**Kick-off: build-it-yourself motorised bear**

Our customer distributes science kits to primary schools and orders in class sets each term. They need a small vehicle with a bear on it that pupils build in one lesson. It then drives about the floor and leaves walls by itself. There is no programming in that lesson. Plan for 50,000 kits a year.

What it has to do:
- Run at 0.15 to 0.3 m/s on hard, level classroom floors with joints and steps up to 1 mm.
- Get away from a wall or furniture foot, 30 mm high or more, within 3 seconds at any angle of approach.
- Stay upright on a board tilted 5 degrees, whichever way it is heading.
- Show a bear at least 50 mm high.

Power comes from two AA cells (IEC LR6, up to 14.5 by 50.5 mm), which the schools already stock: 3 V, about 0.4 W when running. One set must last 5 hours of running.

Built up, it may be 120 mm across, 95 mm high and 130 g with cells. The storage trays set the size.

Children lean on things. It must take 50 N pressed down over the cells, and a 20 N sideways shove close to the floor.

The pupil's share of the build is 45 minutes with one cross-head screwdriver, at most 12 screws and no soldering. Anything too fiddly for a nine-year-old comes ready assembled from us. A teacher must be able to replace a lost or broken part from a spare kit.

The kit falls under IEC 62115 for electric toys, so a short circuit or a blocked drive must not make it hot.

We have the usual toy-trade workshop for plastics, wood, sheet, printing and hand assembly. Regional suppliers cover metal parts, rubber, springs, textiles, electronics, catalogue hardware and packaging.

---

**Leaving a wall without being told to**

The hard requirement is the wall. Two motors with bump switches and a small circuit would do it. But that means a second 17 g motor, switches all round the rim, a board and a handful of extra connections for a nine-year-old to plug in. I would rather have the drive find its own way out.

So one motor turns an upright shaft, and a pinion at its foot drives a gear on a wheel axle. That axle sits in a turret that can swivel without end. While the wheels can roll, the turret holds its heading. When the toy is blocked, the pinion carries the turret round until the wheels point somewhere free. Two plain idlers behind complete the stance, 57 mm apart and 32 mm behind the swivel.

The motor could ride in the turret, but endless turning would then need a slip ring, and a 130-size motor is 38 mm long over its shaft, more than the 32.5 mm over the tyres. It stays on the deck, and no wire enters the turret. Standing it upright over the shaft would lift the cells, which lie partly above it, by at least 25 − 15 = 10 mm, so it lies crosswise.

**How hard the turret should pull**

The toy weighs about 123 g, and the driven tyres carry about 53% of it, or 0.64 N. Their middles are 13.75 mm from the swivel, so at a low friction of 0.6 they resist turning with 0.64 × 0.6 × 13.75 = 5.3 N mm. The shaft must stay below that in free running and exceed the swivel's own friction at a wall.

At a wall both tyres slip the same way, so their forces cancel about the swivel and the turret is nearly free. Slip alone loads the shaft with up to 0.64 × 9.25 / 2 = 3.0 N mm at a high friction of 1. To keep the turret swinging instead of grinding along the wall, I add a deliberate drag on the axle. A stainless spring of 0.5 mm wire, squeezed from 9.3 to 7.3 mm, gives 3 N. It rubs at two dry faces of about 2.5 mm mean radius: 3 × 0.23 × 2 × 2.5 = 3.5 N mm, or 1.75 at the shaft. The same spring takes up the axle's end float and sets the gear mesh.

**Gears between a flat motor and an upright shaft**

The tyres are 18.5 mm across. At 0.3 m/s and 21 to 1 the motor would turn at 6,500 rpm, so I choose a slow 3 V winding, rated at 4,100 rpm and 0.13 A. Against the axle's drag I expect 4,700 rpm: π × 18.5 × 4,700 / 21 / 60 = 217 mm/s.

The 21 comes in three stages of module 0.5: 8 to 28 teeth, 10 to a 30-tooth crown gear on the shaft, and 10 to a 20-tooth crown gear on the axle. At the shaft the motor gives 0.53 × 10.5 × 0.75 = 4.2 N mm rated and 16 stalled, against the 4.7 needed at a wall. Each mesh pairs acetal with nylon.

The shaft is 3 mm steel with 2 mm ends. It runs in a hollow kingpin, 6.4 mm across and 6.8 long, moulded into the gearbox base. The turret's neck is a socket on that kingpin, and the neck's end carries the weight. The lower pinion, pressed on once the turret box is in place, keeps the turret from dropping off with 0.3 mm of float, so no clip is needed.

**Deck, bear and cells**

The deck is 2 mm birch plywood, 110 mm across, its top 23.5 mm above the floor, so its edge meets anything 30 mm high. The turret passes through a 38.5 mm opening, 0.5 mm clear of its skirt all round. I set the opening 3.2 mm behind the swivel. Centred on it, only 0.15 mm of wood would remain between it and the bear's slot; now there is 3.35 mm.

The cells won't fit below. Their holder is 63.5 mm long and would run into the idlers. It stands above the motor on two posts, 22 mm behind the swivel. That is high, and stability pays for it.

**Loads from a child's hand**

Of 50 N at the holder's middle, 16 N reaches the turret and 34 N the idlers, with 22 N on the left one because the holder sits 5.5 mm off centre. The idler's 2 mm pin sees 22 × 4.7 / 0.785 = 132 MPa, which cold-headed steel stands. But a hand above the outer part of that idler puts all 50 N there, up to 3.2 mm farther out: 50 × 7.9 / 0.785 = 503 MPa, beyond the yield of C10C. The pin must become thicker or be made of hardened steel. The two hollow posts see 50 / 26 = 1.9 MPa. A 20 N shove at mid-height of the turret's skirt acts 17.9 mm below the kingpin's root: 358 / 23.8 = 15 MPa in ABS.

The holder's left end lies outside the idler, and on its wheels alone the toy would tip when pressed there. Four fixed feet under the deck's rim catch it, 1.5 mm off the floor. With a hand on the rear cell's left end, 62 mm up, the toy rocks 6 degrees on the idler's outer edge until the left feet touch, 14 mm farther out. That carries the hand 62 × 1.5 / 14 = 6.6 mm outward, and the feet reach 11 mm beyond the cell, so the toy stays up. Under a 96 mm deck they would reach only 4.5 mm beyond it and the hand would move 13 mm, which is why the deck measures 110. The front and rear pairs enclose the rest of the cells too, whichever way the turret points.

No foot takes more than about 32 N from a hand over the cells. The front ones stand 30 mm outside the flange, and some 40 mm of the deck's width bends with them: 32 × 30 × 6 / (40 × 2²) = 36 MPa. Thin birch plywood takes about 60 along its face grain, so that grain runs from side to side. The flange ends 4.5 mm short of the rear feet, so that they hardly bend the wood across the grain. A 20 N shove on a foot, 15 mm below the deck, gives 300 / 21 = 14 MPa at its root and pulls its screw with 300 / 3 = 100 N.

**Making and buying**

At 50,000 a year the housing, feet, turret, gears, idlers and hubs are injection moulded, with walls mostly near 1.2 mm and draft of 0.6 degrees. ABS serves for the housing and the feet; the turret box is acetal because it runs on the ABS kingpin. Hubs and idlers are PP, tyres TPE. Pins, shaft and axle are headed from wire; shoulders on the shaft and the axle set the position of the gears and hubs pressed onto them. Deck and bear are laser-cut, since the same machine engraves the bear's face.

Motor, washer, screws, connectors and cell holder are bought. The holder has its own slide switch and a 0.5 A resettable fuse in the link between the cells, so a short across the pack passes through both. Its two leads end in a keyed plug, and the socket snaps onto the motor cap.

**Who builds what**

We assemble the wheel set, shaft, turret, gears and motor into one drive unit, pin the idlers to their saddles and screw the feet under the deck. The pupil lowers the drive unit through the deck and fixes its front to a clamp bar with two screws. Four more go through the flange and deck into the saddles, and two hold the cell holder. Then the plug goes in, one screw from below fixes the bear, and the cells come last. What the pupil has joined comes apart the same way, and all screws are cross-headed.

**Check against the brief**

- Speed: 0.22 m/s expected; to be tested, since it depends on the drag.
- Floor steps of 1 mm: to be tested. The lowest points, the feet, are 1.5 mm up and clear them, and the sump under the axle gear is 1.7 mm up, but the extra load on the axle may swing the turret before the wheels climb. A door threshold will stop it.
- Away from a wall in 3 s: to be tested. The drag is a compromise: too much, or a slippery floor, and the toy circles; too little and it grinds along walls. The spring needs a trial on first samples.
- Tilt of 5 degrees: met on estimate. The centre of mass is about 40 mm up and at the worst heading 7 mm inside the wheels, which gives 10 degrees, or about 9 with play in the swivel. Beyond that it leans on a foot.
- Bear: met, 59 mm against the 50 asked.
- Size: met, 110 by 110 mm where 120 is allowed, and 83 mm high where 95 is. The leads loop about 2 mm past the rim on the left and can brush a wall first; a clip on the deck, not in the model yet, must hold them in.
- Mass: met, about 123 g by adding up the pieces, for a limit of 130. Cells of 25 g instead of 23 would make it 127.
- Power: met, 3 × 0.13 = 0.39 W. The holder's bays are 14.6 mm across, so the thickest cell fits with 0.1 mm to spare. Cells of 2 Ah would last about 15 hours; to be tested.
- 50 N and 20 N: the idler's pin misses the 50 N and must be changed first; the rest is to be tested. By the sums above the feet keep the toy up under a hand anywhere over the cells, and the deck bears it. The stress in the posts is low, but it is for a hand at the holder's middle. Their bending under a hand at its ends has still to be worked out, and I haven't worked the bought holder. 50 N must be tried at both ends of the cells, with the turret turned several ways, and 20 N against a foot as well as the skirt.
- Pupil's build: nine screws of the 12 allowed, one screwdriver and no soldering, met; 45 minutes to be tested with a class.
- Spare parts: met by exchanging whole units. Most gears and both idler pins are pressed on, so a fault inside the drive unit or an idler set means swapping that unit.
- IEC 62115: to be tested. The fuse covers a short across the pack, but a stalled motor draws only 0.36 A and won't trip it, so its heating must be measured. A short across a single cell in the open holder bypasses the fuse: the contacts there must be shielded, or that heating measured too.
- 50,000 a year: met by the processes chosen.

design.py (build123d, millimetres) builds the pieces and their assembly, and ends with product, the parts list, where each made piece names the folder of its shop programs. Its other words: bodies: what moves as one, the first standing still; joins: how the copies of a body hold; joints: a tree, each at 0 in the pose drawn; holds_by: the pair that keeps a setting, or hand, or load; flexible: thin and springy; stops: copies that meet at the end of a range; loops: pins that close a linkage; couples: gears, screws, belts and cables; rolls: how it runs on the floor; cables: drawn only; order: each copy with the way it comes from, and how far; show: about six seconds of the product at work; along: threaded on before the wire is fixed; yearly: how many are made in a year; spec: the ratings, loads, sizes and flows of such a product; drives: what moves each axis. Part 1 of 2:

FILE: design.py
"""Bump-and-go bear: a plywood science kit whose swivelling drive turret steers it away from walls."""
from math import acos, atan2, cos, degrees, pi, radians, sin, sqrt, tan

from build123d import *


# Mouldings and fits
WALL = 1.2
DRAFT = 0.6
SLOPE = tan(radians(DRAFT))
LEAD_IN, SEAT_LEAD_IN = 0.3, 0.15  # the smaller one where a bore stops on a shoulder
SHAFT_D = 2.0
JOURNAL_D = 3.0  # the middle of the drive shaft and of the axle
TIGHT, PLAY = 0.05, 0.2  # every pressed seat is knurled, 0.15 larger over the crests
PRESS_BORE, RUN_BORE, JOURNAL_BORE = SHAFT_D - TIGHT, SHAFT_D + PLAY, JOURNAL_D + PLAY
SCREW_D = 2.0
SCREW_HOLE, PILOT, BOSS_D = 2.3, 1.6, 4.0
DECK_SCREW_L, SCREW_L, SADDLE_SCREW_L, BEAR_SCREW_L = 7, 8, 10, 6.5
WAFER_HEAD = (4.4, 1.1)

# Deck
PLY = 2.0
DECK_D = 110
DECK_Z = 23.5  # top face
SWIVEL_Y = -17
OPENING_D, OPENING_SHIFT = 38.5, 3.2  # passes the turret; its centre lies behind the swivel
SLOT_X, SLOT_W, SLOT_L = 28, 12.5, 22.5

# Feet under the deck's rim: they catch the toy wherever a hand presses over the cells
FEET = [(-50, -12), (50, -12), (-40.5, 31.5), (40.5, 31.5)]
FOOT_TOP_D, FOOT_TIP_D, FOOT_GAP = 6.0, 4.6, 1.5  # the gap clears floor steps of 1 mm
FOOT_L = DECK_Z - PLY - FOOT_GAP
FOOT_PILOT_L, FOOT_CORE_D, FOOT_CORE_L = 7, 2.2, 11

# Bear: x across, y up from the deck. Three points are an arc, two a line.
BEAR_Y = -37.5
TENON_W, TENON_PLAY = 11.2, 0.2
TENON_L = PLY - 0.3  # ends inside the deck, so that the screw draws the shoulders down
SLIT_W, SLIT_H = 1.6, 5.0
LINE_W, LINE_DEPTH = 0.55, 0.3
BEAR_EAR = [[(9.8, 54.1), (18.8, 59.3), (27.8, 53.3)], [(27.8, 53.3), (28.1, 43.6), (22, 38.1)], [(22, 38.1), (21.8, 34.3), (21.3, 30.2)]]
BEAR_CROWN = [(-9.8, 54.1), (0, 56.4), (9.8, 54.1)]
BEAR_RIGHT = [[(21.3, 30.2), (18.7, 25), (12.8, 20.3)], [(12.8, 20.3), (10.9, 19.8), (9, 19.6)], [(9, 19.6), (13, 16.4), (17.4, 14.4)],
              [(17.4, 14.4), (19.6, 14.4)], [(19.6, 14.4), (21.4, 11), (20.4, 8.6)], [(20.4, 8.6), (19.2, 7.5), (17.8, 6.7)],
              [(17.8, 6.7), (17.5, 3.2), (16.2, 0)]]
BEAR_LEFT = [[(-21.3, 30.2), (-20.9, 28.1), (-20.2, 26.2)], [(-20.2, 26.2), (-22.3, 26)], [(-22.3, 26), (-23.7, 23.4), (-23.1, 20.4)],
             [(-23.1, 20.4), (-17.2, 14.7), (-10.1, 14)], [(-10.1, 14), (-10.4, 11.8)], [(-10.4, 11.8), (-14.1, 11.1), (-17.1, 7.4)],
             [(-17.1, 7.4), (-17.3, 3.6), (-16.2, 0)]]
EYE_X, EYE_Y, EYE_R = 14.1, 33.6, 2.9
PUPIL_SHIFT, PUPIL_R = (1.0, 0.8), 0.7
INNER_EAR = [[(15.9, 50.1), (19.7, 52.5), (22.6, 50.4)], [(22.6, 50.4), (22.6, 46.4), (19.6, 43.9)], [(19.6, 43.9), (18.5, 47.5), (15.9, 50.1)]]
MUZZLE = [[(-6.4, 34.8), (0, 36.9), (6.4, 34.8)], [(6.4, 34.8), (9.1, 29.2), (6.4, 23.7)], [(6.4, 23.7), (0, 21.4), (-6.4, 23.7)],
          [(-6.4, 23.7), (-9.1, 29.2), (-6.4, 34.8)]]
NOSE = [[(-1.7, 33.9), (0, 34.4), (1.7, 33.9)], [(1.7, 33.9), (2.5, 32.6), (1.7, 31.2)], [(1.7, 31.2), (0, 30.7), (-1.7, 31.2)],
        [(-1.7, 31.2), (-2.5, 32.6), (-1.7, 33.9)]]
MOUTH = [(0, 29.8), (1.8, 28.5), (3.7, 29.3)]
COLLAR_LINE = [[(0.3, 18.9), (0.5, 17.3), (1.1, 15.8)], [(1.1, 15.8), (2.8, 14.7), (4.4, 15.8)], [(4.4, 15.8), (4.9, 17.4), (5, 19.1)]]
BODY_LINES = [[(-18.8, 24.4), (-16.3, 21.9), (-13.2, 20.3)], [(-11.9, 19.9), (-2, 18.9), (7.6, 19.4)],  # chin
              [(-7.7, 18), (-8.8, 16.8), (-9.5, 15.4)], [(8.4, 17.9), (10.2, 15.2), (11, 12.1)],  # shoulders
              [(7.6, 10.1), (12, 12.1), (17.1, 9.3)], [(6.6, 9.1), (5.3, 6.5), (5, 3.5)],  # right leg
              [(-7.9, 11), (-6.4, 9.6), (-5.5, 7.5)], [(-4.8, 6.6), (-4.5, 4.6), (-4.5, 2.7)]]  # left leg

# Idlers
IDLER_X, IDLER_Y, IDLER_D, IDLER_W = 28.5, 15, 24.5, 8
IDLER_Z = IDLER_D / 2
IDLER_PLAY, IDLER_RIM, IDLER_WEB, SPOKES = 0.3, 1.5, 1.4, 6
IDLER_PIN_L, PIN_HEAD_D, PIN_HEAD_H = 15, 4.0, 1.0
SADDLE_FACE = IDLER_X - IDLER_W / 2 - IDLER_PLAY
SADDLE_DROP = DECK_Z - PLY - IDLER_Z
SADDLE_SCREWS = (-7.2, -13.2)  # from the saddle's face
SADDLE_POST_L, SADDLE_POST_R, SADDLE_FOOT = 9.4, 2.3, (14, 10, 1.4)
SADDLE_BORE, SADDLE_POCKET = 1.97, (-5.1, -1.3, -1.1, 1.1)  # the bore grips a knurl
SADDLE_BORE_L = IDLER_PIN_L - IDLER_W - 2 * IDLER_PLAY  # the pin bottoms, and leaves the idler its end play

# Gears, module 0.5 and 20 degrees: teeth, profile shift, tip radius, root radius
MODULE, PRESSURE = 0.5, radians(20)
MOTOR_PINION = (8, 0.35, 2.55, 1.58)
SPUR = (28, -0.35, 7.3, 6.25)
PINION = (10, 0.3, 3.05, 2.05)
THINNING, CROWN_THINNING = 0.04, 0.08  # backlash, off each tooth
SHAFT_CROWN = (30, 7.4, 8.8)  # teeth, inner and outer radius
AXLE_CROWN = (20, 4.9, 5.9)
CROWN_TIP, CROWN_ROOT, CROWN_LAND, CROWN_RIM = 2.2, 3.2, 0.26, 0.15  # tips and roots from the pinion's axis
GEAR_HUB_D, PINION_L, GEAR_GAP = 4.6, 4.0, 0.5
COMPOUND_BORE = 2.1  # a close fit, since its play comes out of the crown's mesh
SPUR_RATIO, SHAFT_RATIO, AXLE_RATIO = SPUR[0] / MOTOR_PINION[0], SHAFT_CROWN[0] / PINION[0], AXLE_CROWN[0] / PINION[0]
RATIO = SPUR_RATIO * SHAFT_RATIO  # motor to drive shaft; 21 to 1 at the wheels

# Motor, frame size 130
MOTOR_D, MOTOR_FLATS, MOTOR_L, END_CAP_L = 20.1, 15.1, 25, 4.8
FRONT_BOSS, REAR_BOSS, MOTOR_SHAFT = (6.15, 1.7), (10, 2.3), (10, 38)
TERMINAL_BLOCK, TERMINAL_REACH, TERMINAL_H = (8.5, 1.4), 6.4, 8.3

# Drive unit: from the swivel axis, heights from the deck's top face
FLANGE_W, FLANGE_T = 40, 1.6
EAR_X, EAR_Y, EAR_R, EAR_RECESS, RECESS_D = 18.6, -15.3, 3.6, 0.5, 4.8
EAR_SCREWS = [(-EAR_X, EAR_Y), (EAR_X, EAR_Y)]
BAR_W, BAR_T, BAR_PAD_D, BAR_BOSS = 3, 1.4, 6.6, (-2.5, PLY - PLAY)  # the clamp bar takes the ear screws under the deck
# The saddles' screws also hold the flange's back: they pass through cover, base and deck
BACK_SCREWS = [(side * (SADDLE_FACE + x), IDLER_Y - SWIVEL_Y) for side in (-1, 1) for x in SADDLE_SCREWS]
FLANGE_BACK = IDLER_Y - SWIVEL_Y + 12  # close to the rear feet, to spare the deck
CAP_SCREWS = [(9, 12), (-7, -9), (3, -11)]
FLANGE_PEGS, CAP_PEG, PEG_D = [(0, 32), (13, -16.6)], (-3, -13.5), 1.9
DRUM_R, DRUM_RIB_ANGLE, DRUM_RIB_H = 18.5, 41, 2.9
WELL_R, WELL_FLOOR = OPENING_D / 2 - 0.2, -0.6
WELL_RIBS, WELL_RIB_R, WELL_RIB_ANGLE, WELL_RIB_STEP = 4, 15.5, 53, 37
GUSSETS, GUSSET_R, GUSSET_H, GUSSET_T = 6, 13, 1.8, 0.9
MOTOR_X, MOTOR_Y, MOTOR_Z = 5, 5.4, 14.5  # middle of its front face
COUNTER_Z = MOTOR_Z - sqrt((MODULE * (SPUR[0] + MOTOR_PINION[0]) / 2) ** 2 - MOTOR_Y**2)  # also the drum's top
DRUM_CEILING = COUNTER_Z - 1.6
GEAR_ROOM = (6.8, 12.4)  # along x
COMPOUND_X, COMPOUND_STEPS = 7.0, (2.6, 2.0, 0.6)  # lengths of pinion, wheel and hub
MOTOR_PINION_X, GEAR_PIN_X, GEAR_PIN_L = 8.0, 5.15, 8.5
CASE_FRONT, CASE_BACK, CASE_CEILING = -8, 8.5, 17.8
NOSE_X, NOSE_W, NOSE_BOTTOM = 16.5, 4.6, 12.5
CRADLE_END, CRADLE_TOP = -18, 9.8
SEAT_W, LUG_Y, LUG_BOTTOM = 14.6, MOTOR_Y + 7.8, 13
HOOD_END, HOOD_W = MOTOR_X - MOTOR_L + END_CAP_L + 0.3, MOTOR_D + 0.4
HOOD_CEILING = MOTOR_Z + MOTOR_FLATS / 2
CAP_FOOT_R, CAP_FOOT_T = 17.4, 1.4
SHAFT_BOSS = DRUM_CEILING - 0.9

# Swivel: the turret's neck is a socket, which turns on a hollow kingpin under a hat in the base. The shaft crown runs on the hat's top
CROWN_SEAT, SEAT_R, SEAT_H = COUNTER_Z - CROWN_ROOT - WALL, 3.2, 0.2
MESH_PAD, MESH_PAD_GAP = (5.5, 8.6), 0.05  # along x; it backs the crown under the pinion
THRUST_Z = CROWN_SEAT - SEAT_H - FLANGE_T  # the neck's end carries the toy here
KINGPIN_D, KINGPIN_L, NECK_D = 6.4, 6.8, 9.1
HAT_BORE, HAT_BOTTOM = NECK_D + 0.8, -4.2
HAT_R = HAT_BORE / 2 + WALL
SHAFT_END_L, SHAFT_FLOAT = 3.6, 0.3  # each gear is pressed to its shoulder, flush with the shaft's end; the lower pinion keeps the turret on

# Turret: x along the axle, heights from the axle
TURRET_ANGLE = 144  # at 180 the toy runs straight ahead
WHEEL_D, TYRE_W, WHEEL_FACE = 18.5, 5, 16.25
AXLE_Z = WHEEL_D / 2
HUB_D, TYRE_RING_D, TYRE_SHOULDER = 5.8, 11.8, 2
RIM_D, TYRE_WALL, TYRE_STRETCH, TYRE_LIP = 12, 1.5, 0.5, 0.45
SKIRT_D, SKIRT_H, GROUND_GAP = 37.5, 7, 3.2
WHEEL_GAP, SKIRT_CHAMFER = 23, 1.5
SUMP_X, SUMP_R, SUMP_WALL = (1.6, 5.0), AXLE_CROWN[2] + 0.55, 1.1
BOX_W = 20
BOX_WALL, BOX_ROOF, RIM_LEAD_IN = 1.3, 1.7, 0.5
BOX_BOTTOM, BOX_CEILING = GROUND_GAP + WALL - AXLE_Z, 7.35
BOX_TOP, BOX_INNER = BOX_CEILING + BOX_ROOF, BOX_W / 2 - BOX_WALL
RIM_END, KEYS, KEY_W, KEY_H = 0.9 - TYRE_W, 6, 1.2, 0.6
HUB_GAP = 0.6  # from the box; each hub is pressed to a shoulder of the axle
HUB_L = WHEEL_FACE - BOX_W / 2 - HUB_GAP
DISH_SCREWS, CUP_D, CUP_DEPTH = [(-2, -5.3), (-2, 5.3)], 4.3, 1.9
LOWER_PINION_TOP = AXLE_Z + BOX_CEILING - SHAFT_FLOAT  # above the floor
DRIVE_SHAFT_L = DECK_Z + CROWN_SEAT - LOWER_PINION_TOP + 2 * SHAFT_END_L

# Axle drag: a spring of 3 N between the axle's collar and a washer holds the crown's hub against the box's wall. That sets the mesh, takes up the end
# float, and brakes the axle with 3.5 N mm, so that the turret swings on at a wall instead of grinding along it. Its faces stay dry
COLLAR_D, COLLAR_T, COLLAR_X = 4.6, 1.0, CROWN_ROOT - 0.4  # the crown is pressed up to the collar's face
CROWN_HUB_D, CROWN_KNURL_L = 5.6, 4.7
CROWN_END = BOX_INNER - (CROWN_HUB_D / 2 - BOX_BOTTOM) * SLOPE
DRAG_D, DRAG_WIRE, DRAG_COILS, DRAG_FREE, DRAG_L = 4.4, 0.5, 6, 9.3, 7.3
WASHER = (3.2, 7, 0.5)  # ISO 7089 M3
WASHER_X = COLLAR_X - COLLAR_T - DRAG_L - WASHER[2]
DRAG_RIB, DRAG_RAMP_TOP = (1.9, 3.0), -2  # along y; ramps on the two ribs squeeze the spring as the axle goes in

# Bought holder for two AA cells (IEC LR6): from the middle of its floor's underside
# The tyres carry 53% of the weight. At the turret's worst heading the centre of mass lies 7 mm inside the wheels: the toy stands to about 9 degrees there,
# then leans on a foot, and rights itself on the level.
HOLDER_X, HOLDER_Y = -5.5, 5
RAILS, RAIL_Y, RAIL_H = (-12, 4), (6.5, 14.5), 0.4  # on the motor cap, under the holder's front
POST_TOP = HOOD_CEILING + WALL + RAIL_H
HOLDER_L, HOLDER_W, HOLDER_H, SIDE_H, END_WALL = 63.5, 32.6, 13.2, 6.5, 1.4
CELL_D, CELL_L, CELL_Y, CELL_Z = 14.3, 50.3, 7.7, 7.75
SPRING_D, SPRING_WIRE, SPRING_COILS, SPRING_L = 7, 0.6, 5, 4.6
SPRING_TIP_D, SPRING_BITE = 4, 0.2  # the last turn is wound in, onto the cell's 7 mm minus contact
PLATE_D, PLATE_T, PIP_D, PIP_H = 8, 0.3, 4, 0.9
BAY_R, BAY_L = 7.3, SPRING_L + CELL_L + PIP_H
BAY_X, BAY_Z = END_WALL + (BAY_L - HOLDER_L) / 2, CELL_Z - CELL_D / 2 + BAY_R
LIP_X, LIP_L, LIP_SLANT = 13.9, 12, 1.0
LIP_NOSE, DIVIDER_H = 4.9, 10.4  # 12.9 apart, so that they keep the thinnest cell, 13.7
TAG_COVER_L, TAG_COVER_H, SEAM = 15, 2.2, 0.2
SLIDER, SLIDER_DEPTH, SWITCH_TRAVEL = (3, 3, 5), 2.5, 3
HOLDER_SCREWS, HOLDER_FLOOR = [(-11, 0), (11, 0)], 1.2
LEAD_D = 1.0
LEAD_HOLE_D, LEAD_HOLE_L, LEAD_BEND = 1.2, 2, 4.2
LEAD_EXITS, LEAD_DIP = [(-28.2, -9), (-28.2, -1)], 35  # black and red; degrees below level

# Two posts on the gearbox cover, joined by a web, carry the holder
POST_Y = HOLDER_Y - SWIVEL_Y
POSTS = [(HOLDER_X + x, POST_Y + y) for x, y in HOLDER_SCREWS]
POST_D, POST_CORE_D, POST_PILOT_L, WEB_END = 5.2, 3.2, 7.5, 10
BUTTRESSES, BUTTRESS_L, FLANGE_RIB_TOP = (-HOLDER_X, HOLDER_X), 7, 6.4

# JST PH plug and in-line socket, 2 poles at 2 mm; the socket snaps between two arms on the motor cap
PLUG, PLUG_DEPTH, PLUG_GRIP, PLUG_KEY, POLE_PITCH = (6.85, 4.5, 5.8), 5, 0.04, (0.5, 1.6), 2
SOCKET, SOCKET_COLLAR = (10, 5.7, 7), 0.5
SOCKET_X, SOCKET_Y, SOCKET_Z = -5, 0.3, HOOD_CEILING + WALL
ARM_L, ARM_T, BARB, BARB_H, ARM_WINDOW = 6, 1.1, 0.4, 1.4, 1.4
BARB_Z = SOCKET[2] + PLAY  # the barbs close over the socket with room to spare


# Shapes that several pieces use
def outline(points, plane=Plane.XZ):
    with BuildSketch(plane) as sketch:
        with BuildLine():
            Polyline(*points, close=True)
        make_face()
    return sketch.sketch


def turned(profile):
    with BuildPart() as piece:
        revolve(outline(profile), Axis.Z)
    return piece.part


def panel(x0, x1, y0, y1, z):
    return outline([(x0, y0), (x1, y0), (x1, y1), (x0, y1)], Plane.XY.offset(z))


def discs(places, d, plane):
    with BuildSketch(plane) as sketch:
        with Locations(*places):
            Circle(d / 2)
    return sketch.sketch


def level(z):
    return Plane.XY.offset(z)


def polar(r, angle):
    return r * cos(angle), r * sin(angle)


def flipped(stroke):
    return [(-x, y) for x, y in stroke]


def edge(stroke):
    return Edge.make_three_point_arc(*stroke) if len(stroke) == 3 else Edge.make_line(*stroke)


def half_tooth(gear, r, thinning):
    """Half the angle that an involute tooth takes at radius r."""
    teeth, shift = gear[:2]
    angle = acos(min(MODULE * teeth / 2 * cos(PRESSURE) / r, 1))
    return (pi / 2 + 2 * shift * tan(PRESSURE) - thinning / MODULE) / teeth + tan(PRESSURE) - PRESSURE - tan(angle) + angle


def gear_outline(gear, z=0):
    """A spur gear with a tooth on +x."""
    teeth, _, tip, root = gear
    base = MODULE * teeth / 2 * cos(PRESSURE)
    radii = (base, base + 0.4 * (tip - base), tip)
    foot, strokes = half_tooth(gear, base, THINNING), []
    for at in (2 * pi * k / teeth for k in range(teeth)):
        rising, falling = ([polar(r, at + side * half_tooth(gear, r, THINNING)) for r in radii] for side in (-1, 1))
        strokes += [[polar(root, at - foot), rising[0]], rising, [rising[-1], polar(tip, at), falling[-1]], falling, [falling[0], polar(root, at + foot)],
                    [polar(root, at + turn) for turn in (foot, pi / teeth, 2 * pi / teeth - foot)]]
    with BuildSketch(level(z)) as sketch:
        make_face([edge(stroke) for stroke in strokes])
    return sketch.sketch


def crown_section(teeth, r):
    """A crown tooth at radius r: the rack that the pinion rolls on there. The root plane is z = 0."""
    rolling = r * PINION[0] / teeth
    flank = tan(acos(MODULE * PINION[0] / 2 * cos(PRESSURE) / rolling))
    half = pi * r / teeth - rolling * half_tooth(PINION, rolling, 0) - CROWN_THINNING / 2
    tip = max(CROWN_TIP, rolling - (half - CROWN_LAND / 2) / flank)
    foot, top = min(half + (CROWN_ROOT - rolling) * flank, pi * r / teeth - 0.16), half + (tip - rolling) * flank
    return outline([(-foot, 0), (foot, 0), (top, CROWN_ROOT - tip), (-top, CROWN_ROOT - tip)], Plane.YZ.offset(r))


def crown_tooth(teeth, inner, outer):
    with BuildPart() as tooth:
        loft([crown_section(teeth, inner), crown_section(teeth, outer)], ruled=True)
    return tooth.part


def hub_section(z0, z1, bore, d):
    """A gear's hub, with a lead-in at both ends of its bore."""
    r, hub, lead = bore / 2, d / 2, SEAT_LEAD_IN
    return outline([(r + lead, z0), (hub + z0 * SLOPE, z0), (hub, 0), (hub - z1 * SLOPE, z1 - LEAD_IN), (hub - LEAD_IN, z1), (r + lead, z1), (r, z1 - lead), (r, z0 + lead)])


def cored_hole(d, depth):
    """A drafted hole that sinks from z = 0, with a lead-in; d holds at half its depth."""
    r, lean = d / 2, depth / 2 * SLOPE
    return turned([(0, 0), (r + lean + LEAD_IN, 0), (r + lean, -LEAD_IN), (r - lean, -depth), (0, -depth)])


def flange_outline(z):
    with BuildSketch(level(z)) as sketch:
        with Locations((0, (EAR_Y + FLANGE_BACK) / 2)):
            Rectangle(FLANGE_W, FLANGE_BACK - EAR_Y)
        fillet(sketch.vertices().group_by(Axis.Y)[-1], 3)
        with Locations((0, EAR_Y)):
            SlotCenterToCenter(2 * EAR_X, 2 * EAR_R)
        fillet(sketch.vertices().filter_by_position(Axis.Y, EAR_Y + EAR_R / 2, 0), 2)
        with Locations(*EAR_SCREWS, *BACK_SCREWS):
            Circle(SCREW_HOLE / 2, mode=Mode.SUBTRACT)
    return sketch.sketch


# Plywood
BAR_HOLES, SADDLE_HOLES = ([(x, SWIVEL_Y + y) for x, y in screws] for screws in (EAR_SCREWS, BACK_SCREWS))


def make_deck():
    with BuildPart() as deck:
        with BuildSketch():
            Circle(DECK_D / 2)
            with Locations((0, SWIVEL_Y + OPENING_SHIFT)):
                Circle(OPENING_D / 2, mode=Mode.SUBTRACT)
            with Locations((-SLOT_X, IDLER_Y), (SLOT_X, IDLER_Y)):
                Rectangle(SLOT_W, SLOT_L, mode=Mode.SUBTRACT)
            with Locations((0, BEAR_Y)):
                Rectangle(TENON_W + TENON_PLAY, PLY + TENON_PLAY, mode=Mode.SUBTRACT)
            with Locations(*BAR_HOLES):
                Circle((BOSS_D + PLAY) / 2, mode=Mode.SUBTRACT)
            with Locations(*SADDLE_HOLES, *FEET):
                Circle(SCREW_HOLE / 2, mode=Mode.SUBTRACT)
        extrude(amount=PLY)
    return deck.part


def make_foot():
    # A screw from above holds it; it is cored from below to keep its walls thin
    top, tip = FOOT_TOP_D / 2, FOOT_TIP_D / 2
    with BuildPart() as foot:
        revolve(outline([(0, -FOOT_L), (tip - LEAD_IN, -FOOT_L), (tip, LEAD_IN - FOOT_L), (top, 0), (0, 0)]), Axis.Z)
        add(cored_hole(PILOT, FOOT_PILOT_L), mode=Mode.SUBTRACT)
        with Locations(Pos(0, 0, -FOOT_L) * Rot(180, 0, 0)):
            add(cored_hole(FOOT_CORE_D, FOOT_CORE_L), mode=Mode.SUBTRACT)
    return foot.part


def bear_outline():
    foot = [BEAR_RIGHT[-1][-1], (TENON_W / 2, 0), (TENON_W / 2, LEAD_IN - TENON_L), (TENON_W / 2 - LEAD_IN, -TENON_L), (SLIT_W / 2, -TENON_L),
            (SLIT_W / 2, SLIT_H)]
    foot += flipped(foot)[::-1]
    return Wire([edge(s) for s in [BEAR_CROWN, *BEAR_EAR, *map(flipped, BEAR_EAR), *BEAR_RIGHT, *BEAR_LEFT, *zip(foot, foot[1:])]])


def bear_lines():
    """The engraved arcs; each eye and pupil is two half circles."""
    paired = [*INNER_EAR, MOUTH, *COLLAR_LINE]
    rings = [(x + dx, EYE_Y + dy, r) for x in (-EYE_X, EYE_X) for (dx, dy), r in (((0, 0), EYE_R), (PUPIL_SHIFT, PUPIL_R))]
    halves = [[(x - way * r, y), (x, y + way * r), (x + way * r, y)] for x, y, r in rings for way in (1, -1)]
    return [edge(s) for s in [*paired, *map(flipped, paired), *MUZZLE, *NOSE, *BODY_LINES, *halves]]


def make_bear():
    with BuildPart() as bear:
        extrude(Face(bear_outline()), amount=PLY, dir=(0, 0, 1))
        with BuildSketch(level(PLY)):
            for line in bear_lines():
                SlotArc(line, LINE_W)
        extrude(amount=-LINE_DEPTH, mode=Mode.SUBTRACT)
    return bear.part


# Idlers
def make_idler():
    r, half, hub, web = IDLER_D / 2, IDLER_W / 2, GEAR_HUB_D / 2, IDLER_WEB / 2
    lean, bore, rim = half * SLOPE, RUN_BORE / 2, IDLER_D / 2 - IDLER_RIM
    upper = [(r - lean, half), (rim + 2 * lean, half), (rim, web), (hub + 3 * lean, web), (hub, half), (bore + lean + LEAD_IN, half), (bore + lean, half - LEAD_IN)]
    with BuildPart() as idler:
        revolve(outline([(r, 0), *upper, (bore, 0), *[(x, -z) for x, z in upper[::-1]]]), Axis.Z)
        fillet([e for e in idler.edges().filter_by(GeomType.CIRCLE) if abs(e.radius - r + lean) < 1e-3], 0.8)
        fillet([e for e in idler.edges().filter_by(GeomType.CIRCLE) if abs(abs(e.arc_center.Z) - web) < 1e-3], 0.4)
        with BuildSketch():  # spokes
            with PolarLocations((hub + rim) / 2, SPOKES):
                Rectangle(rim - hub + 0.8, 0.9)
        extrude(amount=half - 1.2, both=True)
    return idler.part


def make_saddle():
    # Hangs under the deck and carries an idler's pin, along x
    r, top = SADDLE_POST_R, SADDLE_POST_R + SADDLE_DROP * SLOPE
    length, width, foot = SADDLE_FOOT
    screws, depth = [(x, 0) for x in SADDLE_SCREWS], SADDLE_DROP - r
    with BuildPart() as saddle:
        with BuildSketch(Plane.YZ):
            with BuildLine():
                Polyline((-r, -SADDLE_DROP), (-top, 0), (top, 0), (r, -SADDLE_DROP))
                ThreePointArc((r, -SADDLE_DROP), (0, -SADDLE_DROP - r), (-r, -SADDLE_DROP))
            make_face()
        extrude(amount=-SADDLE_POST_L - 1)
        split(bisect_by=Plane((-SADDLE_POST_L, 0, 0), z_dir=(1, 0, 3 * SLOPE)))
        with BuildSketch():
            with Locations((SLOT_X - SLOT_W / 2 - SADDLE_FACE - length / 2, 0)):
                RectangleRounded(length, width, 2)
        extrude(amount=-foot)
        extrude(discs(screws[1:], BOSS_D, level(-depth - 1)), amount=depth + 1 - foot, taper=-DRAFT)
        extrude(panel(SADDLE_SCREWS[1], 1 - SADDLE_POST_L, -0.5, 0.5, -foot), amount=-2.8)
        with Locations(*screws):
            add(cored_hole(PILOT, depth), mode=Mode.SUBTRACT)
        extrude(panel(*SADDLE_POCKET, -depth), amount=depth, taper=-DRAFT, mode=Mode.SUBTRACT)
        with Locations(Plane.YZ * Pos(0, -SADDLE_DROP)):
            CounterSinkHole(SADDLE_BORE / 2, SADDLE_BORE / 2 + LEAD_IN, SADDLE_BORE_L, 90)
    return saddle.part


def pin_profile(length):
    r = SHAFT_D / 2
    return [(0, 0), (r - LEAD_IN, 0), (r, LEAD_IN), (r, length - LEAD_IN), (r - LEAD_IN, length), (0, length)]


def idler_pin_profile():
    head, top = PIN_HEAD_D / 2, IDLER_PIN_L + PIN_HEAD_H
    return [*pin_profile(IDLER_PIN_L)[:3], (SHAFT_D / 2, IDLER_PIN_L), (head, IDLER_PIN_L), (head, top - LEAD_IN), (head - LEAD_IN, top), (0, top)]


def make_idler_pin():
    return turned(idler_pin_profile())


def make_gear_pin():
    return turned(pin_profile(GEAR_PIN_L))


def stepped_profile(length, end, collar=()):
    """A journal whose two ends are reduced to seats, each with a shoulder."""
    r, journal, corner = SHAFT_D / 2, JOURNAL_D / 2, 0.1
    half = [(0, 0), (r - LEAD_IN, 0), (r, LEAD_IN), (r, end), (journal - corner, end), (journal, end + corner)]
    return [*half, *collar, *[(x, length - z) for x, z in half[::-1]]]


def make_drive_shaft():
    return turned(stepped_profile(DRIVE_SHAFT_L, SHAFT_END_L))


def axle_profile():
    # The crown passes over a hub's seat without touching it, and meets no knurl but its own
    journal, r, face, corner = JOURNAL_D / 2, COLLAR_D / 2, WHEEL_FACE + COLLAR_X, 0.1
    back = face - COLLAR_T
    return stepped_profile(2 * WHEEL_FACE, HUB_L, [(journal, back), (r - corner, back), (r, back + corner), (r, face - corner), (r - corner, face), (journal, face)])


def make_drive_axle():
    return turned(axle_profile())


# Gears
def plain_pinion(gear, length, lead_in):
    with BuildPart() as pinion:
        extrude(gear_outline(gear), amount=length)
        with Locations(Plane.YX):
            CounterSinkHole(PRESS_BORE / 2, PRESS_BORE / 2 + lead_in, length, 60)
    return pinion.part


def make_motor_pinion():
    # Twice as wide as its wheel, so that it may stand 0.4 off its place on the motor's plain shaft
    return plain_pinion(MOTOR_PINION, PINION_L, LEAD_IN)


def make_lower_pinion():
    return plain_pinion(PINION, SHAFT_END_L, SEAT_LEAD_IN)


def make_compound_gear():
    pinion, wheel, hub = COMPOUND_STEPS
    with BuildPart() as gear:
        extrude(gear_outline(PINION), amount=pinion)
        extrude(gear_outline(SPUR, pinion), amount=wheel)
        extrude(discs([(0, 0)], GEAR_HUB_D, level(pinion + wheel)), amount=hub)
        with BuildSketch(level(pinion + wheel)):
            Circle(SPUR[3] - WALL)
            Circle(GEAR_HUB_D / 2, mode=Mode.SUBTRACT)
        extrude(amount=WALL - wheel, mode=Mode.SUBTRACT)
        with Locations(level(sum(COMPOUND_STEPS))):
            CounterSinkHole(COMPOUND_BORE / 2, COMPOUND_BORE / 2 + LEAD_IN, sum(COMPOUND_STEPS), 90)
    return gear.part


def crown_gear(crown, z0, z1, bore, hub_d):
    """Teeth stand on z = 0, with a gap on +x; the hub runs from z0 to z1."""
    teeth, inner, outer = crown
    tooth = crown_tooth(teeth, inner, outer)
    with BuildPart() as gear:
        with BuildSketch():
            Circle(outer + CROWN_RIM)
            Circle(hub_d / 2 - 0.5, mode=Mode.SUBTRACT)
        extrude(amount=-WALL)
        revolve(hub_section(z0, z1, bore, hub_d), Axis.Z)
        with PolarLocations(0, teeth, 180 / teeth):
            add(tooth)
    return gear.part


def make_shaft_crown():
    # Its back runs on the base's seat, its hub in the cover
    return crown_gear(SHAFT_CROWN, -WALL, SHAFT_END_L - WALL, PRESS_BORE, GEAR_HUB_D)


def make_axle_crown():
    return crown_gear(AXLE_CROWN, CROWN_ROOT - CROWN_END, CROWN_ROOT - COLLAR_X, JOURNAL_D - TIGHT, CROWN_HUB_D)


# Housing
def make_gearbox_base():
    inner, hat_top, room = WELL_R - 1.3, CROWN_SEAT - SEAT_H, HAT_BORE / 2
    pin, tip, bore = KINGPIN_D / 2, THRUST_Z - KINGPIN_L, JOURNAL_BORE / 2
    pin_end, mouth = pin - KINGPIN_L * SLOPE, bore + (CROWN_SEAT - tip) * SLOPE
    gusset = extrude(outline([(HAT_R - 0.5, -PLY), (GUSSET_R, -PLY), (GUSSET_R, -PLY - 0.3), (HAT_R - 0.5, -PLY - GUSSET_H)]), amount=GUSSET_T / 2, both=True)
    with BuildPart() as base:
        extrude(flange_outline(0), amount=FLANGE_T)
        # Spigot for the deck's opening, and sunk floor
        extrude(discs([(0, OPENING_SHIFT)], 2 * WELL_R, Plane.XY), amount=-PLY)
        chamfer(base.edges().group_by(Axis.Z)[0], 0.5)
        extrude(discs([(0, OPENING_SHIFT)], 2 * inner, level(WELL_FLOOR)), amount=FLANGE_T - WELL_FLOOR, taper=-DRAFT, mode=Mode.SUBTRACT)
        # Hat with the crown's seat and its gussets, and the kingpin, whose bore is the drive shaft's lower bearing
        revolve(outline([(0, CROWN_SEAT), (SEAT_R, CROWN_SEAT), (SEAT_R + SEAT_H, hat_top), (HAT_R - 0.5, hat_top), (HAT_R, hat_top - 0.5), (HAT_R + 0.05, WELL_FLOOR),
                         (HAT_R + 0.05, -PLY), (HAT_R, HAT_BOTTOM), (0, HAT_BOTTOM)]), Axis.Z)
        with PolarLocations(0, GUSSETS):
            add(gusset)
        revolve(outline([(0, HAT_BOTTOM), (room + (THRUST_Z - HAT_BOTTOM) * SLOPE, HAT_BOTTOM), (room, THRUST_Z - 0.2), (room - 0.2, THRUST_Z), (0, THRUST_Z)]), Axis.Z,
                mode=Mode.SUBTRACT)
        revolve(outline([(0, THRUST_Z), (pin + 0.2, THRUST_Z), (pin, THRUST_Z - 0.2), (pin_end, tip + LEAD_IN), (pin_end - LEAD_IN, tip), (0, tip)]), Axis.Z)
        revolve(outline([(0, tip), (bore, tip), (mouth, CROWN_SEAT - LEAD_IN), (mouth + LEAD_IN, CROWN_SEAT), (0, CROWN_SEAT)]), Axis.Z, mode=Mode.SUBTRACT)
        extrude(discs(CAP_SCREWS, BOSS_D, level(DRUM_CEILING)), amount=WELL_FLOOR - DRUM_CEILING, taper=-DRAFT)
        fillet([e for e in base.edges() if abs(e.center().Z - WELL_FLOOR) < 1e-3 and e.geom_type == GeomType.CIRCLE], 0.4)
        extrude(panel(*MESH_PAD, -WALL / 2, WALL / 2, CROWN_SEAT - MESH_PAD_GAP), amount=WELL_FLOOR + MESH_PAD_GAP - CROWN_SEAT, taper=-DRAFT)
        # Ribs carry the drum where its wall stands over the well
        with BuildSketch(level(WELL_FLOOR)):
            with PolarLocations(WELL_RIB_R, WELL_RIBS, WELL_RIB_ANGLE, WELL_RIBS * WELL_RIB_STEP):
                Rectangle(8, WALL, align=(Align.MIN, Align.CENTER))
            with Locations((0, OPENING_SHIFT)):
                Circle(inner + 0.6, mode=Mode.INTERSECT)
        extrude(amount=FLANGE_T - WELL_FLOOR)
        with Locations(*[(x, y, DRUM_CEILING) for x, y in CAP_SCREWS]):
            add(cored_hole(PILOT, DRUM_CEILING - WELL_FLOOR), mode=Mode.SUBTRACT)
        extrude(discs(FLANGE_PEGS, PEG_D, level(FLANGE_T)), amount=FLANGE_T - 0.2)
        chamfer([e for e in base.edges() if abs(e.center().Z - 2 * FLANGE_T + 0.2) < 1e-3 and e.geom_type == GeomType.CIRCLE], LEAD_IN)
    return base.part


def holder_stand():
    # Two posts with a web between them, and buttresses under the holder's back. Ribs lead the load into the drum and to the back screws
    foot, rib, low = 2 * FLANGE_T, 0.5, WALL / 2
    back, between = POST_Y + BUTTRESS_L, SADDLE_FACE + sum(SADDLE_SCREWS) / 2
    with BuildPart() as stand:
        extrude(discs(POSTS, POST_D, level(POST_TOP)), amount=foot - POST_TOP, taper=-DRAFT)
        extrude(panel(POSTS[0][0], WEB_END, POST_Y - rib, POST_Y + rib, POST_TOP), amount=foot - POST_TOP, taper=-DRAFT)
        for x in BUTTRESSES:
            extrude(panel(x - rib, x + rib, POST_Y, back, POST_TOP), amount=foot - POST_TOP, taper=-DRAFT)
        with BuildSketch(level(FLANGE_RIB_TOP)):
            add(panel(-between, between, back - WALL, back, 0))
            for x, end in [(x, POST_Y) for x in BUTTRESSES] + [(side * between, FLANGE_BACK - 0.5) for side in (-1, 1)]:
                add(panel(x - low, x + low, sqrt(DRUM_R**2 - x**2) - 0.8, end, 0))
        extrude(amount=foot - FLANGE_RIB_TOP, taper=-DRAFT)
    return stand.part


def make_gearbox_cover():
    top, inner, seat = 2 * FLANGE_T, DRUM_R - WALL, MOTOR_Z - MOTOR_FLATS / 2
    near, far = GEAR_ROOM
    wheel_x, bearing = COMPOUND_X + COMPOUND_STEPS[0] - 0.4, GEAR_HUB_D + PLAY
    with BuildPart() as cover:
        extrude(flange_outline(FLANGE_T), amount=FLANGE_T)
        fillet(cover.faces().sort_by(Axis.Z)[-1].outer_wire().edges(), 0.3)
        extrude(discs([(0, 0)], 2 * DRUM_R, level(top)), amount=COUNTER_Z - top, taper=DRAFT)
        fillet(cover.edges().group_by(Axis.Z)[-1], 0.8)
        with BuildSketch(level(top)):
            with PolarLocations(DRUM_R + 0.2, 2, 270 - DRUM_RIB_ANGLE, 4 * DRUM_RIB_ANGLE):
                Rectangle(2, WALL)
        extrude(amount=DRUM_RIB_H)
        extrude(discs([(0, 0)], 2 * inner, level(FLANGE_T)), amount=DRUM_CEILING - FLANGE_T, taper=DRAFT, mode=Mode.SUBTRACT)
        fillet([e for e in cover.edges() if abs(e.center().Z - DRUM_CEILING) < 1e-3], 0.3)
        extrude(discs(EAR_SCREWS, RECESS_D, level(top)), amount=-EAR_RECESS, mode=Mode.SUBTRACT)
        extrude(discs(FLANGE_PEGS, PEG_D + 0.15, level(top)), amount=-FLANGE_T, mode=Mode.SUBTRACT)
        # Motor seat, the bearing of the shaft crown's hub, saddles for the gear pin and the window for its gear
        extrude(panel(-DRUM_R - 1, MOTOR_X + 0.1, MOTOR_Y - SEAT_W / 2, MOTOR_Y + SEAT_W / 2, seat), amount=1, mode=Mode.SUBTRACT)
        extrude(discs([(0, 0)], bearing + 2 * WALL, level(DRUM_CEILING)), amount=SHAFT_BOSS - DRUM_CEILING)
        extrude(panel(bearing / 2, far + 2.4, -2, 2, DRUM_CEILING), amount=-0.6)
        with Locations(Plane.YX.offset(-SHAFT_BOSS)):
            CounterSinkHole(bearing / 2, bearing / 2 + LEAD_IN, 3, 90)
        window = [(near, PINION[2] + GEAR_GAP), (wheel_x, PINION[2] + GEAR_GAP), (wheel_x, SPUR[2] + GEAR_GAP), (far, SPUR[2] + GEAR_GAP)]
        extrude(outline(window + [(x, -y) for x, y in window[::-1]], level(COUNTER_Z)), amount=-3, mode=Mode.SUBTRACT)
        extrude(discs([(0, COUNTER_Z)], SHAFT_D + 0.04, Plane.YZ.offset(GEAR_PIN_X - 0.1)), amount=GEAR_PIN_L + 0.2, mode=Mode.SUBTRACT)
        extrude(discs(CAP_SCREWS, SCREW_HOLE, level(COUNTER_Z)), amount=-3, mode=Mode.SUBTRACT)
        # A peg and a tongue locate the cap; the tongue shuts the slot for the motor's shaft
        extrude(discs([CAP_PEG], PEG_D, level(COUNTER_Z)), amount=CAP_FOOT_T)
        chamfer(cover.edges().group_by(Axis.Z)[-1], LEAD_IN)
        extrude(panel(far + 0.2, far + 1.6, MOTOR_Y - NOSE_W / 2 + 0.15, MOTOR_Y + NOSE_W / 2 - 0.15, COUNTER_Z), amount=NOSE_BOTTOM + 0.8 - COUNTER_Z, taper=DRAFT)
        # The holder's posts are cored from below
        add(holder_stand())
        extrude(discs(POSTS, POST_CORE_D, level(FLANGE_T)), amount=POST_TOP - POST_PILOT_L - FLANGE_T, taper=DRAFT, mode=Mode.SUBTRACT)
        with Locations(*[(x, y, POST_TOP) for x, y in POSTS]):
            add(cored_hole(PILOT, POST_PILOT_L), mode=Mode.SUBTRACT)
    return cover.part


def make_clamp_bar():
    # Its two bosses stand in the deck's holes, so it can't turn as the ear screws go in
    ends, (bottom, top) = [(x, 0) for x, _ in EAR_SCREWS], BAR_BOSS
    with BuildPart() as bar:
        with BuildSketch() as strap:
            Rectangle(2 * EAR_X, BAR_W)
            with Locations(*ends):
                Circle(BAR_PAD_D / 2)
            fillet([v for v in strap.vertices() if abs(abs(v.Y) - BAR_W / 2) < 1e-3], 2)
        extrude(amount=-BAR_T)
        extrude(discs(ends, BOSS_D, level(bottom)), amount=top - bottom)
        chamfer(bar.edges().group_by(Axis.Z)[-1], LEAD_IN)
        with Locations(*[(x, y, top) for x, y in ends]):
            add(cored_hole(PILOT, top - bottom), mode=Mode.SUBTRACT)
    return bar.part


def cap_block(x0, x1, y0, y1, top, radii):
    """A drafted block on the drum, with its front and back top edges rounded."""
    lean = (top - COUNTER_Z) * SLOPE
    side = lambda a, b: [(a, COUNTER_Z), (b, COUNTER_Z), (b - lean, top), (a + lean, top)]
    with BuildPart() as block:
        with BuildSketch(Plane.YZ.offset(x0)) as section:
            Polygon(*side(y0, y1), align=None)
            for corner, radius in zip(section.vertices().group_by(Axis.Y)[-1].sort_by(Axis.X), radii):
                fillet(section.vertices().sort_by_distance(corner)[0], radius)
        extrude(amount=x1 - x0)
        for x, way in ((x0, 1), (x1, -1)):
            split(bisect_by=Plane((x, 0, COUNTER_Z), z_dir=(way, 0, -SLOPE)))
    return block.part


def cap_rooms():
    """What the motor cap keeps free: motor, gears, the motor's boss and its shaft end."""
    near, far = GEAR_ROOM
    boss = FRONT_BOSS[0] / 2 + 0.05
    foot = boss + (MOTOR_Z - COUNTER_Z) * SLOPE
    with BuildPart() as rooms:
        add(cap_block(MOTOR_X - MOTOR_L - 0.3, MOTOR_X + 0.17, MOTOR_Y - HOOD_W / 2, MOTOR_Y + HOOD_W / 2, HOOD_CEILING, (0.8, 0.8)))
        add(cap_block(near - 0.1, far + 0.1, CASE_FRONT, CASE_BACK, CASE_CEILING, (7, 0.8)))
        add(cap_block(far - 1, NOSE_X - WALL, MOTOR_Y - NOSE_W / 2, MOTOR_Y + NOSE_W / 2, CASE_CEILING - 0.6, (1.8, 1.8)))
        with BuildSketch(Plane.YZ.offset(MOTOR_X - 1)):
            with BuildLine():
                Polyline((MOTOR_Y - boss, MOTOR_Z), (MOTOR_Y - foot, COUNTER_Z), (MOTOR_Y + foot, COUNTER_Z), (MOTOR_Y + boss, MOTOR_Z))
                ThreePointArc((MOTOR_Y + boss, MOTOR_Z), (MOTOR_Y, MOTOR_Z + boss), (MOTOR_Y - boss, MOTOR_Z))
            make_face()
        extrude(amount=near - MOTOR_X + 2)
    return rooms.part


def cap_reliefs():
    """What is open toward the drum: under the lug, under the nose, and the notches that hold the gear pin down."""
    nose = NOSE_W / 2 + WALL + 0.2
    with BuildPart() as reliefs:
        add(cap_block(MOTOR_X - MOTOR_L - 3, HOOD_END, MOTOR_Y, MOTOR_Y + HOOD_W / 2 + 2, LUG_BOTTOM, ()))
        add(cap_block(GEAR_ROOM[1] + WALL - 0.1, NOSE_X + 1, MOTOR_Y - nose, MOTOR_Y + nose, NOSE_BOTTOM, ()))
        extrude(discs([(0, COUNTER_Z)], SHAFT_D + 0.04, Plane.YZ.offset(MOTOR_X - 0.5)), amount=GEAR_PIN_L + 1.5)
    return reliefs.part


def socket_pair(section):
    """A section on both sides of the socket, its heights from the hood's top, drawn out to the length of an arm."""
    high = BARB_Z + BARB_H
    ends = [(ARM_L / 2 - z * SLOPE, z) for z in (-WALL, high)]
    with BuildPart() as pair:
        for points in (section, flipped(section)):
            extrude(outline(points, Plane.YZ), amount=ARM_L, both=True)
        extrude(outline(ends + flipped(ends)[::-1]), amount=ARM_L, both=True, mode=Mode.INTERSECT)
    return Pos(SOCKET_X, SOCKET_Y, SOCKET_Z) * pair.part


def socket_arms():
    half, top = SOCKET[1] / 2, BARB_Z
    foot = half + top * SLOPE
    return socket_pair([(foot, 0), (foot + ARM_T, 0), (half + ARM_T - 0.1, top + BARB_H), (half + 0.2, top + BARB_H), (half - BARB, top + 0.3), (half - BARB, top), (half, top)])


def socket_windows():
    """Where the mould reaches the undersides of the barbs through the hood."""
    half, top = SOCKET[1] / 2, BARB_Z
    return socket_pair([(half + (top + WALL) * SLOPE, -WALL), (half, top), (half - 1, top), (half - ARM_WINDOW, -WALL)])


def make_motor_cap():
    near, far = GEAR_ROOM
    front, back, end = MOTOR_Y - HOOD_W / 2 - WALL, MOTOR_Y + HOOD_W / 2 + WALL, MOTOR_X - MOTOR_L - 0.3 - WALL
    nose = cap_block(far, NOSE_X, MOTOR_Y - NOSE_W / 2 - WALL, MOTOR_Y + NOSE_W / 2 + WALL, CASE_CEILING + WALL - 0.6, (3, 3))
    with BuildPart() as cap:
        add(nose)
        split(bisect_by=level(NOSE_BOTTOM))
        add(cap_block(near - 1, far + 0.1 + WALL, CASE_FRONT - WALL, CASE_BACK + WALL, CASE_CEILING + WALL, (7 + WALL, 0.8 + WALL)))
        add(cap_block(end, near, front, back, HOOD_CEILING + WALL, (0.8 + WALL, 0.8 + WALL)))
        with BuildSketch(level(COUNTER_Z)):  # foot
            Circle(CAP_FOOT_R)
            with Locations((far + WALL, back - 0.5)):
                Rectangle(40, 40, align=Align.MAX, mode=Mode.INTERSECT)
        extrude(amount=CAP_FOOT_T)
        add(cap_rooms(), mode=Mode.SUBTRACT)
        # The motor's end cap stays bare; a lug behind it takes the end thrust
        for x, z in ((CRADLE_END, COUNTER_Z), (HOOD_END, CRADLE_TOP)):
            extrude(panel(end - 1, x, -CAP_FOOT_R - 1, LUG_Y, z), amount=HOOD_CEILING, taper=-DRAFT, mode=Mode.SUBTRACT)
        add(cap_reliefs(), mode=Mode.SUBTRACT)
        extrude(discs(CAP_SCREWS, SCREW_HOLE, level(COUNTER_Z)), amount=CAP_FOOT_T, mode=Mode.SUBTRACT)
        extrude(discs([CAP_PEG], PEG_D + 0.15, level(COUNTER_Z)), amount=CAP_FOOT_T, mode=Mode.SUBTRACT)
        # Rails under the cell holder, and barbed arms for the socket
        for x in RAILS:
            extrude(panel(x - WALL / 2, x + WALL / 2, *RAIL_Y, POST_TOP), amount=-RAIL_H)
        add(socket_arms())
        add(socket_windows(), mode=Mode.SUBTRACT)
    return cap.part


# Turret
def axle_saddle(side):
    r = JOURNAL_BORE / 2
    mouth = r - 3 * SLOPE * BOX_BOTTOM
    with BuildSketch(Plane.YZ.offset(side * (BOX_INNER - 1))) as saddle:
        with BuildLine():
            Polyline((-r, 0), (-mouth, BOX_BOTTOM), (mouth, BOX_BOTTOM), (r, 0))
            ThreePointArc((r, 0), (0, r), (-r, 0))
        make_face()
    return saddle.sketch


def wheel_gap(side):
    """What is cut from the dish for a wheel."""
    bottom, gap = GROUND_GAP - AXLE_Z, WHEEL_GAP / 2
    half = [(gap - SKIRT_H * SLOPE, bottom), (gap, bottom + SKIRT_H - SKIRT_CHAMFER), (gap + SKIRT_CHAMFER, bottom + SKIRT_H)]
    with BuildPart() as room:
        extrude(outline(half + flipped(half)[::-1], Plane.YZ.offset(side * (BOX_W / 2 + 0.4))), amount=SKIRT_D / 4, dir=(side, 0, 0))
    return room.part


def drag_ribs():
    # They take the drag spring's washer, one on each side of the axle
    foot, touch = BOX_BOTTOM + RIM_LEAD_IN, sqrt((WASHER[1] / 2) ** 2 - DRAG_RIB[0] ** 2)
    face = [(WASHER_X + (z - touch) * SLOPE, z) for z in (DRAG_RAMP_TOP, BOX_CEILING)]
    with BuildPart() as ribs:
        for side in (-1, 1):
            extrude(panel(-BOX_W / 2, 0, *sorted(side * y for y in DRAG_RIB), foot), amount=BOX_CEILING - foot, taper=-DRAFT)
        extrude(outline([(-BOX_INNER - 0.3, foot), (-BOX_INNER, foot), *face, (-BOX_INNER - 0.3, BOX_CEILING)]), amount=BOX_INNER, both=True, mode=Mode.INTERSECT)
    return ribs.part


def make_turret_box():
    neck, socket, bore = NECK_D / 2, (KINGPIN_D + PLAY) / 2, JOURNAL_BORE / 2
    top = DECK_Z + THRUST_Z - AXLE_Z
    floor, root, boss_end = top - KINGPIN_L - PLAY, neck + (top - BOX_TOP) * SLOPE, BOX_BOTTOM + CUP_DEPTH
    with BuildPart() as box:
        with BuildSketch(level(BOX_BOTTOM)):
            RectangleRounded(BOX_W, BOX_W, 0.8)
        extrude(amount=BOX_TOP - BOX_BOTTOM, taper=DRAFT)
        fillet(box.edges().group_by(Axis.Z)[-1], 0.5)
        with BuildSketch(level(BOX_BOTTOM)):
            RectangleRounded(2 * BOX_INNER, 2 * BOX_INNER, 0.6)
        extrude(amount=BOX_CEILING - BOX_BOTTOM, taper=DRAFT, mode=Mode.SUBTRACT)
        chamfer(box.faces().sort_by(Axis.Z)[0].inner_wires()[0].edges(), RIM_LEAD_IN)
        # Neck with the socket for the kingpin; its floor is bored for the drive shaft
        revolve(outline([(0, BOX_TOP), (root + 0.4, BOX_TOP), (root, BOX_TOP + 0.4), (neck, top - 0.2), (neck - 0.2, top), (0, top)]), Axis.Z)
        revolve(outline([(0, BOX_CEILING), (bore, BOX_CEILING), (bore, floor - LEAD_IN), (bore + LEAD_IN, floor), (socket - KINGPIN_L * SLOPE, floor),
                         (socket, top - LEAD_IN), (socket + LEAD_IN, top), (0, top)]), Axis.Z, mode=Mode.SUBTRACT)
        # Screw bosses tied to the walls, and saddles for the axle
        extrude(discs(DISH_SCREWS, BOSS_D - 0.2, level(boss_end)), amount=BOX_CEILING - boss_end, taper=-DRAFT)
        for x, y in DISH_SCREWS:
            extrude(panel(x - 0.45, x + 0.45, *sorted((1.2 * y, 1.7 * y)), boss_end + 0.5), amount=BOX_CEILING - boss_end - 0.5, taper=-DRAFT)
        with Locations(*[Pos(x, y, boss_end) * Rot(180, 0, 0) for x, y in DISH_SCREWS]):
            add(cored_hole(PILOT, BOX_CEILING - boss_end), mode=Mode.SUBTRACT)
        for side in (-1, 1):
            extrude(axle_saddle(side), amount=side * 3, mode=Mode.SUBTRACT)
        add(drag_ribs())
    return box.part


def make_drag_spring():
    return make_ring((DRAG_D - 2 * DRAG_WIRE, DRAG_D, DRAG_L))

def make_turret_dish():
    r, bottom = SKIRT_D / 2, GROUND_GAP - AXLE_Z
    top, lean = bottom + SKIRT_H, SKIRT_H * SLOPE
    with BuildPart() as dish:
        revolve(outline([(0, bottom), (r - lean - 0.3, bottom), (r - lean, bottom + 0.3), (r, top), (r - WALL + 0.1, top), (r - WALL - lean, BOX_BOTTOM + 0.4),
                         (r - WALL - lean - 0.4, BOX_BOTTOM), (0, BOX_BOTTOM)]), Axis.Z)
        for side in (-1, 1):
            add(wheel_gap(side), mode=Mode.SUBTRACT)
            # A tongue keeps the axle in its saddle
            extrude(panel(*sorted((side * (BOX_INNER + 0.1), side * BOX_W / 2)), -JOURNAL_D / 2, JOURNAL_D / 2, BOX_BOTTOM), amount=-BOX_BOTTOM - JOURNAL_BORE / 2, taper=DRAFT)
        # Sump for the crown gear
        with BuildSketch(Plane.YZ.offset(SUMP_X[0] - SUMP_WALL)):
            Circle(SUMP_R + SUMP_WALL)
            with Locations((0, BOX_BOTTOM)):
                Rectangle(BOX_W, BOX_W, align=(Align.CENTER, Align.MAX), mode=Mode.INTERSECT)
        extrude(amount=SUMP_X[1] - SUMP_X[0] + 2 * SUMP_WALL)
        extrude(discs([(0, 0)], 2 * SUMP_R, Plane.YZ.offset(SUMP_X[0])), amount=SUMP_X[1] - SUMP_X[0], mode=Mode.SUBTRACT)
        # Cups for the screw heads
        extrude(discs(DISH_SCREWS, CUP_D + 2.2, level(BOX_BOTTOM)), amount=CUP_DEPTH)
        with Locations(*[Pos(x, y, bottom) * Rot(180, 0, 0) for x, y in DISH_SCREWS]):
            CounterBoreHole(SCREW_HOLE / 2, CUP_D / 2, CUP_DEPTH, CUP_DEPTH + WALL)
    return dish.part


def hub_keys():
    # Ribs on the hub's rim drive the tyre
    with BuildSketch(level(-TYRE_WALL)) as keys:
        with PolarLocations(RIM_D / 2 + KEY_H, KEYS):
            Rectangle(KEY_H + 1, KEY_W, align=(Align.MAX, Align.CENTER))
    return keys.sketch


def make_hub():
    # The outer face is z = 0; rim and web lie inside the tyre
    bore, boss, rim = PRESS_BORE / 2, HUB_D / 2, RIM_D / 2
    with BuildPart() as hub:
        revolve(outline([(bore + 0.1, 0), (boss - 0.15, 0), (boss, -0.15), (boss, -TYRE_WALL), (rim - LEAD_IN, -TYRE_WALL), (rim, -TYRE_WALL - LEAD_IN), (rim, RIM_END),
                         (rim - 1.1, RIM_END), (rim - WALL, -TYRE_WALL - WALL), (GEAR_HUB_D / 2 + 0.1, -TYRE_WALL - WALL), (GEAR_HUB_D / 2, -HUB_L),
                         (bore + SEAT_LEAD_IN, -HUB_L), (bore, LEAD_IN - HUB_L), (bore, -0.1)]), Axis.Z)
        extrude(hub_keys(), amount=RIM_END + TYRE_WALL)
    return hub.part


def make_tyre():
    # A lip closes behind the hub's rim
    r, bore, seat, ring = WHEEL_D / 2, HUB_D / 2, (RIM_D - TYRE_STRETCH) / 2, TYRE_RING_D / 2
    with BuildPart() as tyre:
        revolve(outline([(bore, 0), (ring - 0.25, 0), (ring - 0.1, -0.2), (ring + 0.1, -0.2), (ring + 0.25, 0), (r, 0), (r, -TYRE_W), (seat, -TYRE_W),
                         (seat - TYRE_LIP, RIM_END - 0.45), (seat - TYRE_LIP, RIM_END), (seat, RIM_END), (seat, -TYRE_WALL), (bore, -TYRE_WALL)]), Axis.Z)
        fillet([e for e in tyre.edges().filter_by(GeomType.CIRCLE) if abs(e.radius - r) < 1e-3], TYRE_SHOULDER)
        extrude(hub_keys(), amount=-TYRE_W, mode=Mode.SUBTRACT)
    return tyre.part


# Bought parts
SLIDER_X = (BAY_X + BAY_L / 2 + HOLDER_L / 2) / 2
LEAD_WAY = Vector(-cos(radians(LEAD_DIP)), 0, -sin(radians(LEAD_DIP)))


def round_bay(radius, rise, side=1):
    """The point of a circle about a bay's axis that lies so far above that axis."""
    return side * (CELL_Y + sqrt(radius**2 - rise**2)), BAY_Z + rise


def side_notches():
    """What is cut from the holder's long walls, and leaves two lips on each."""
    top, end = HOLDER_H + 1, BAY_L / 2
    lips = [[(x - LIP_L / 2, SIDE_H), (x - LIP_L / 2 + LIP_SLANT, HOLDER_H), (x + LIP_L / 2 - LIP_SLANT, HOLDER_H), (x + LIP_L / 2, SIDE_H)] for x in (-LIP_X, LIP_X)]
    with BuildSketch(Plane.XZ) as notches:
        with Locations((BAY_X, 0)):
            Polygon((-end, top), (-end, SIDE_H), *lips[0], *lips[1], (end, SIDE_H), (end, top), align=None)
        fillet([v for v in notches.vertices() if abs(v.Y - HOLDER_H) < 1e-3], 1.5)
    return notches.sketch


def make_holder():
    half, rise, nose = HOLDER_W / 2, HOLDER_H - BAY_Z, round_bay(BAY_R, LIP_NOSE)
    outer, divider = half - CELL_Y, CELL_Y - BAY_R
    mouth = [(divider, DIVIDER_H), (divider, BAY_Z), (CELL_Y, BAY_Z), nose, (nose[0] + 0.3, HOLDER_H)]
    with BuildPart() as holder:
        with BuildSketch(Plane.YZ):
            with BuildLine():
                Polyline(round_bay(outer, 0, -1), (-half, 0), (half, 0), round_bay(outer, 0))
                for side in (-1, 1):
                    ThreePointArc(*[round_bay(outer, h, side) for h in (0, rise / 2, rise)])
                Line(round_bay(outer, rise, -1), round_bay(outer, rise))
            make_face()
        extrude(amount=HOLDER_L / 2, both=True)
        fillet([e for end in (0, -1) for e in holder.faces().sort_by(Axis.X)[end].edges() if e.center().Z > 0.1], 0.5)
        # Covers under both ends shut in the tags, the switch and the fuse
        with BuildSketch():
            with Locations(*[(end * (HOLDER_L - TAG_COVER_L) / 2, 0) for end in (-1, 1)]):
                Rectangle(TAG_COVER_L - 2 * SEAM, HOLDER_W - 2 * SEAM)
        extrude(amount=-TAG_COVER_H)
        fillet(holder.edges().group_by(Axis.Z)[0].filter_by(Axis.Y), 1.2)
        # Bays, their mouth between the lips and the divider, and the low parts of the long walls
        with BuildSketch(Plane.YZ.offset(BAY_X)):
            with Locations((-CELL_Y, BAY_Z), (CELL_Y, BAY_Z)):
                Circle(BAY_R)
            Polygon(*mouth, *flipped(mouth)[::-1], align=None)
        extrude(amount=BAY_L / 2, both=True, mode=Mode.SUBTRACT)
        for side in (-1, 1):
            extrude(Pos(0, side * CELL_Y) * side_notches(), amount=half, dir=(0, side, 0), mode=Mode.SUBTRACT)
        # Screw seats under the cells, the slider's slot and the leads' holes
        with Locations(*[(x, y, HOLDER_H) for x, y in HOLDER_SCREWS]):
            CounterBoreHole(SCREW_HOLE / 2, CUP_D / 2, HOLDER_H - HOLDER_FLOOR, HOLDER_H)
        with BuildSketch(level(HOLDER_H)):
            with Locations((SLIDER_X, 0)):
                Rectangle(SLIDER[0] + PLAY, SLIDER[1] + SWITCH_TRAVEL)
        extrude(amount=-SLIDER_DEPTH, mode=Mode.SUBTRACT)
        for x, y in LEAD_EXITS:
            extrude(discs([(0, 0)], LEAD_HOLE_D, Plane((x, y, -TAG_COVER_H), z_dir=LEAD_WAY)), amount=LEAD_HOLE_L, both=True, mode=Mode.SUBTRACT)
    return holder.part


def make_switch_slider():
    with BuildPart() as slider:
        Box(*SLIDER, align=(Align.CENTER, Align.CENTER, Align.MIN))
        chamfer(slider.edges().group_by(Axis.Z)[-1], LEAD_IN)
    return slider.part


def make_contact_plate():
    # The plus contact
    return turned([(0, 0), (PLATE_D / 2, 0), (PLATE_D / 2, PLATE_T), (PIP_D / 2 + 0.5, PLATE_T), (PIP_D / 2, PIP_H), (0, PIP_H)])
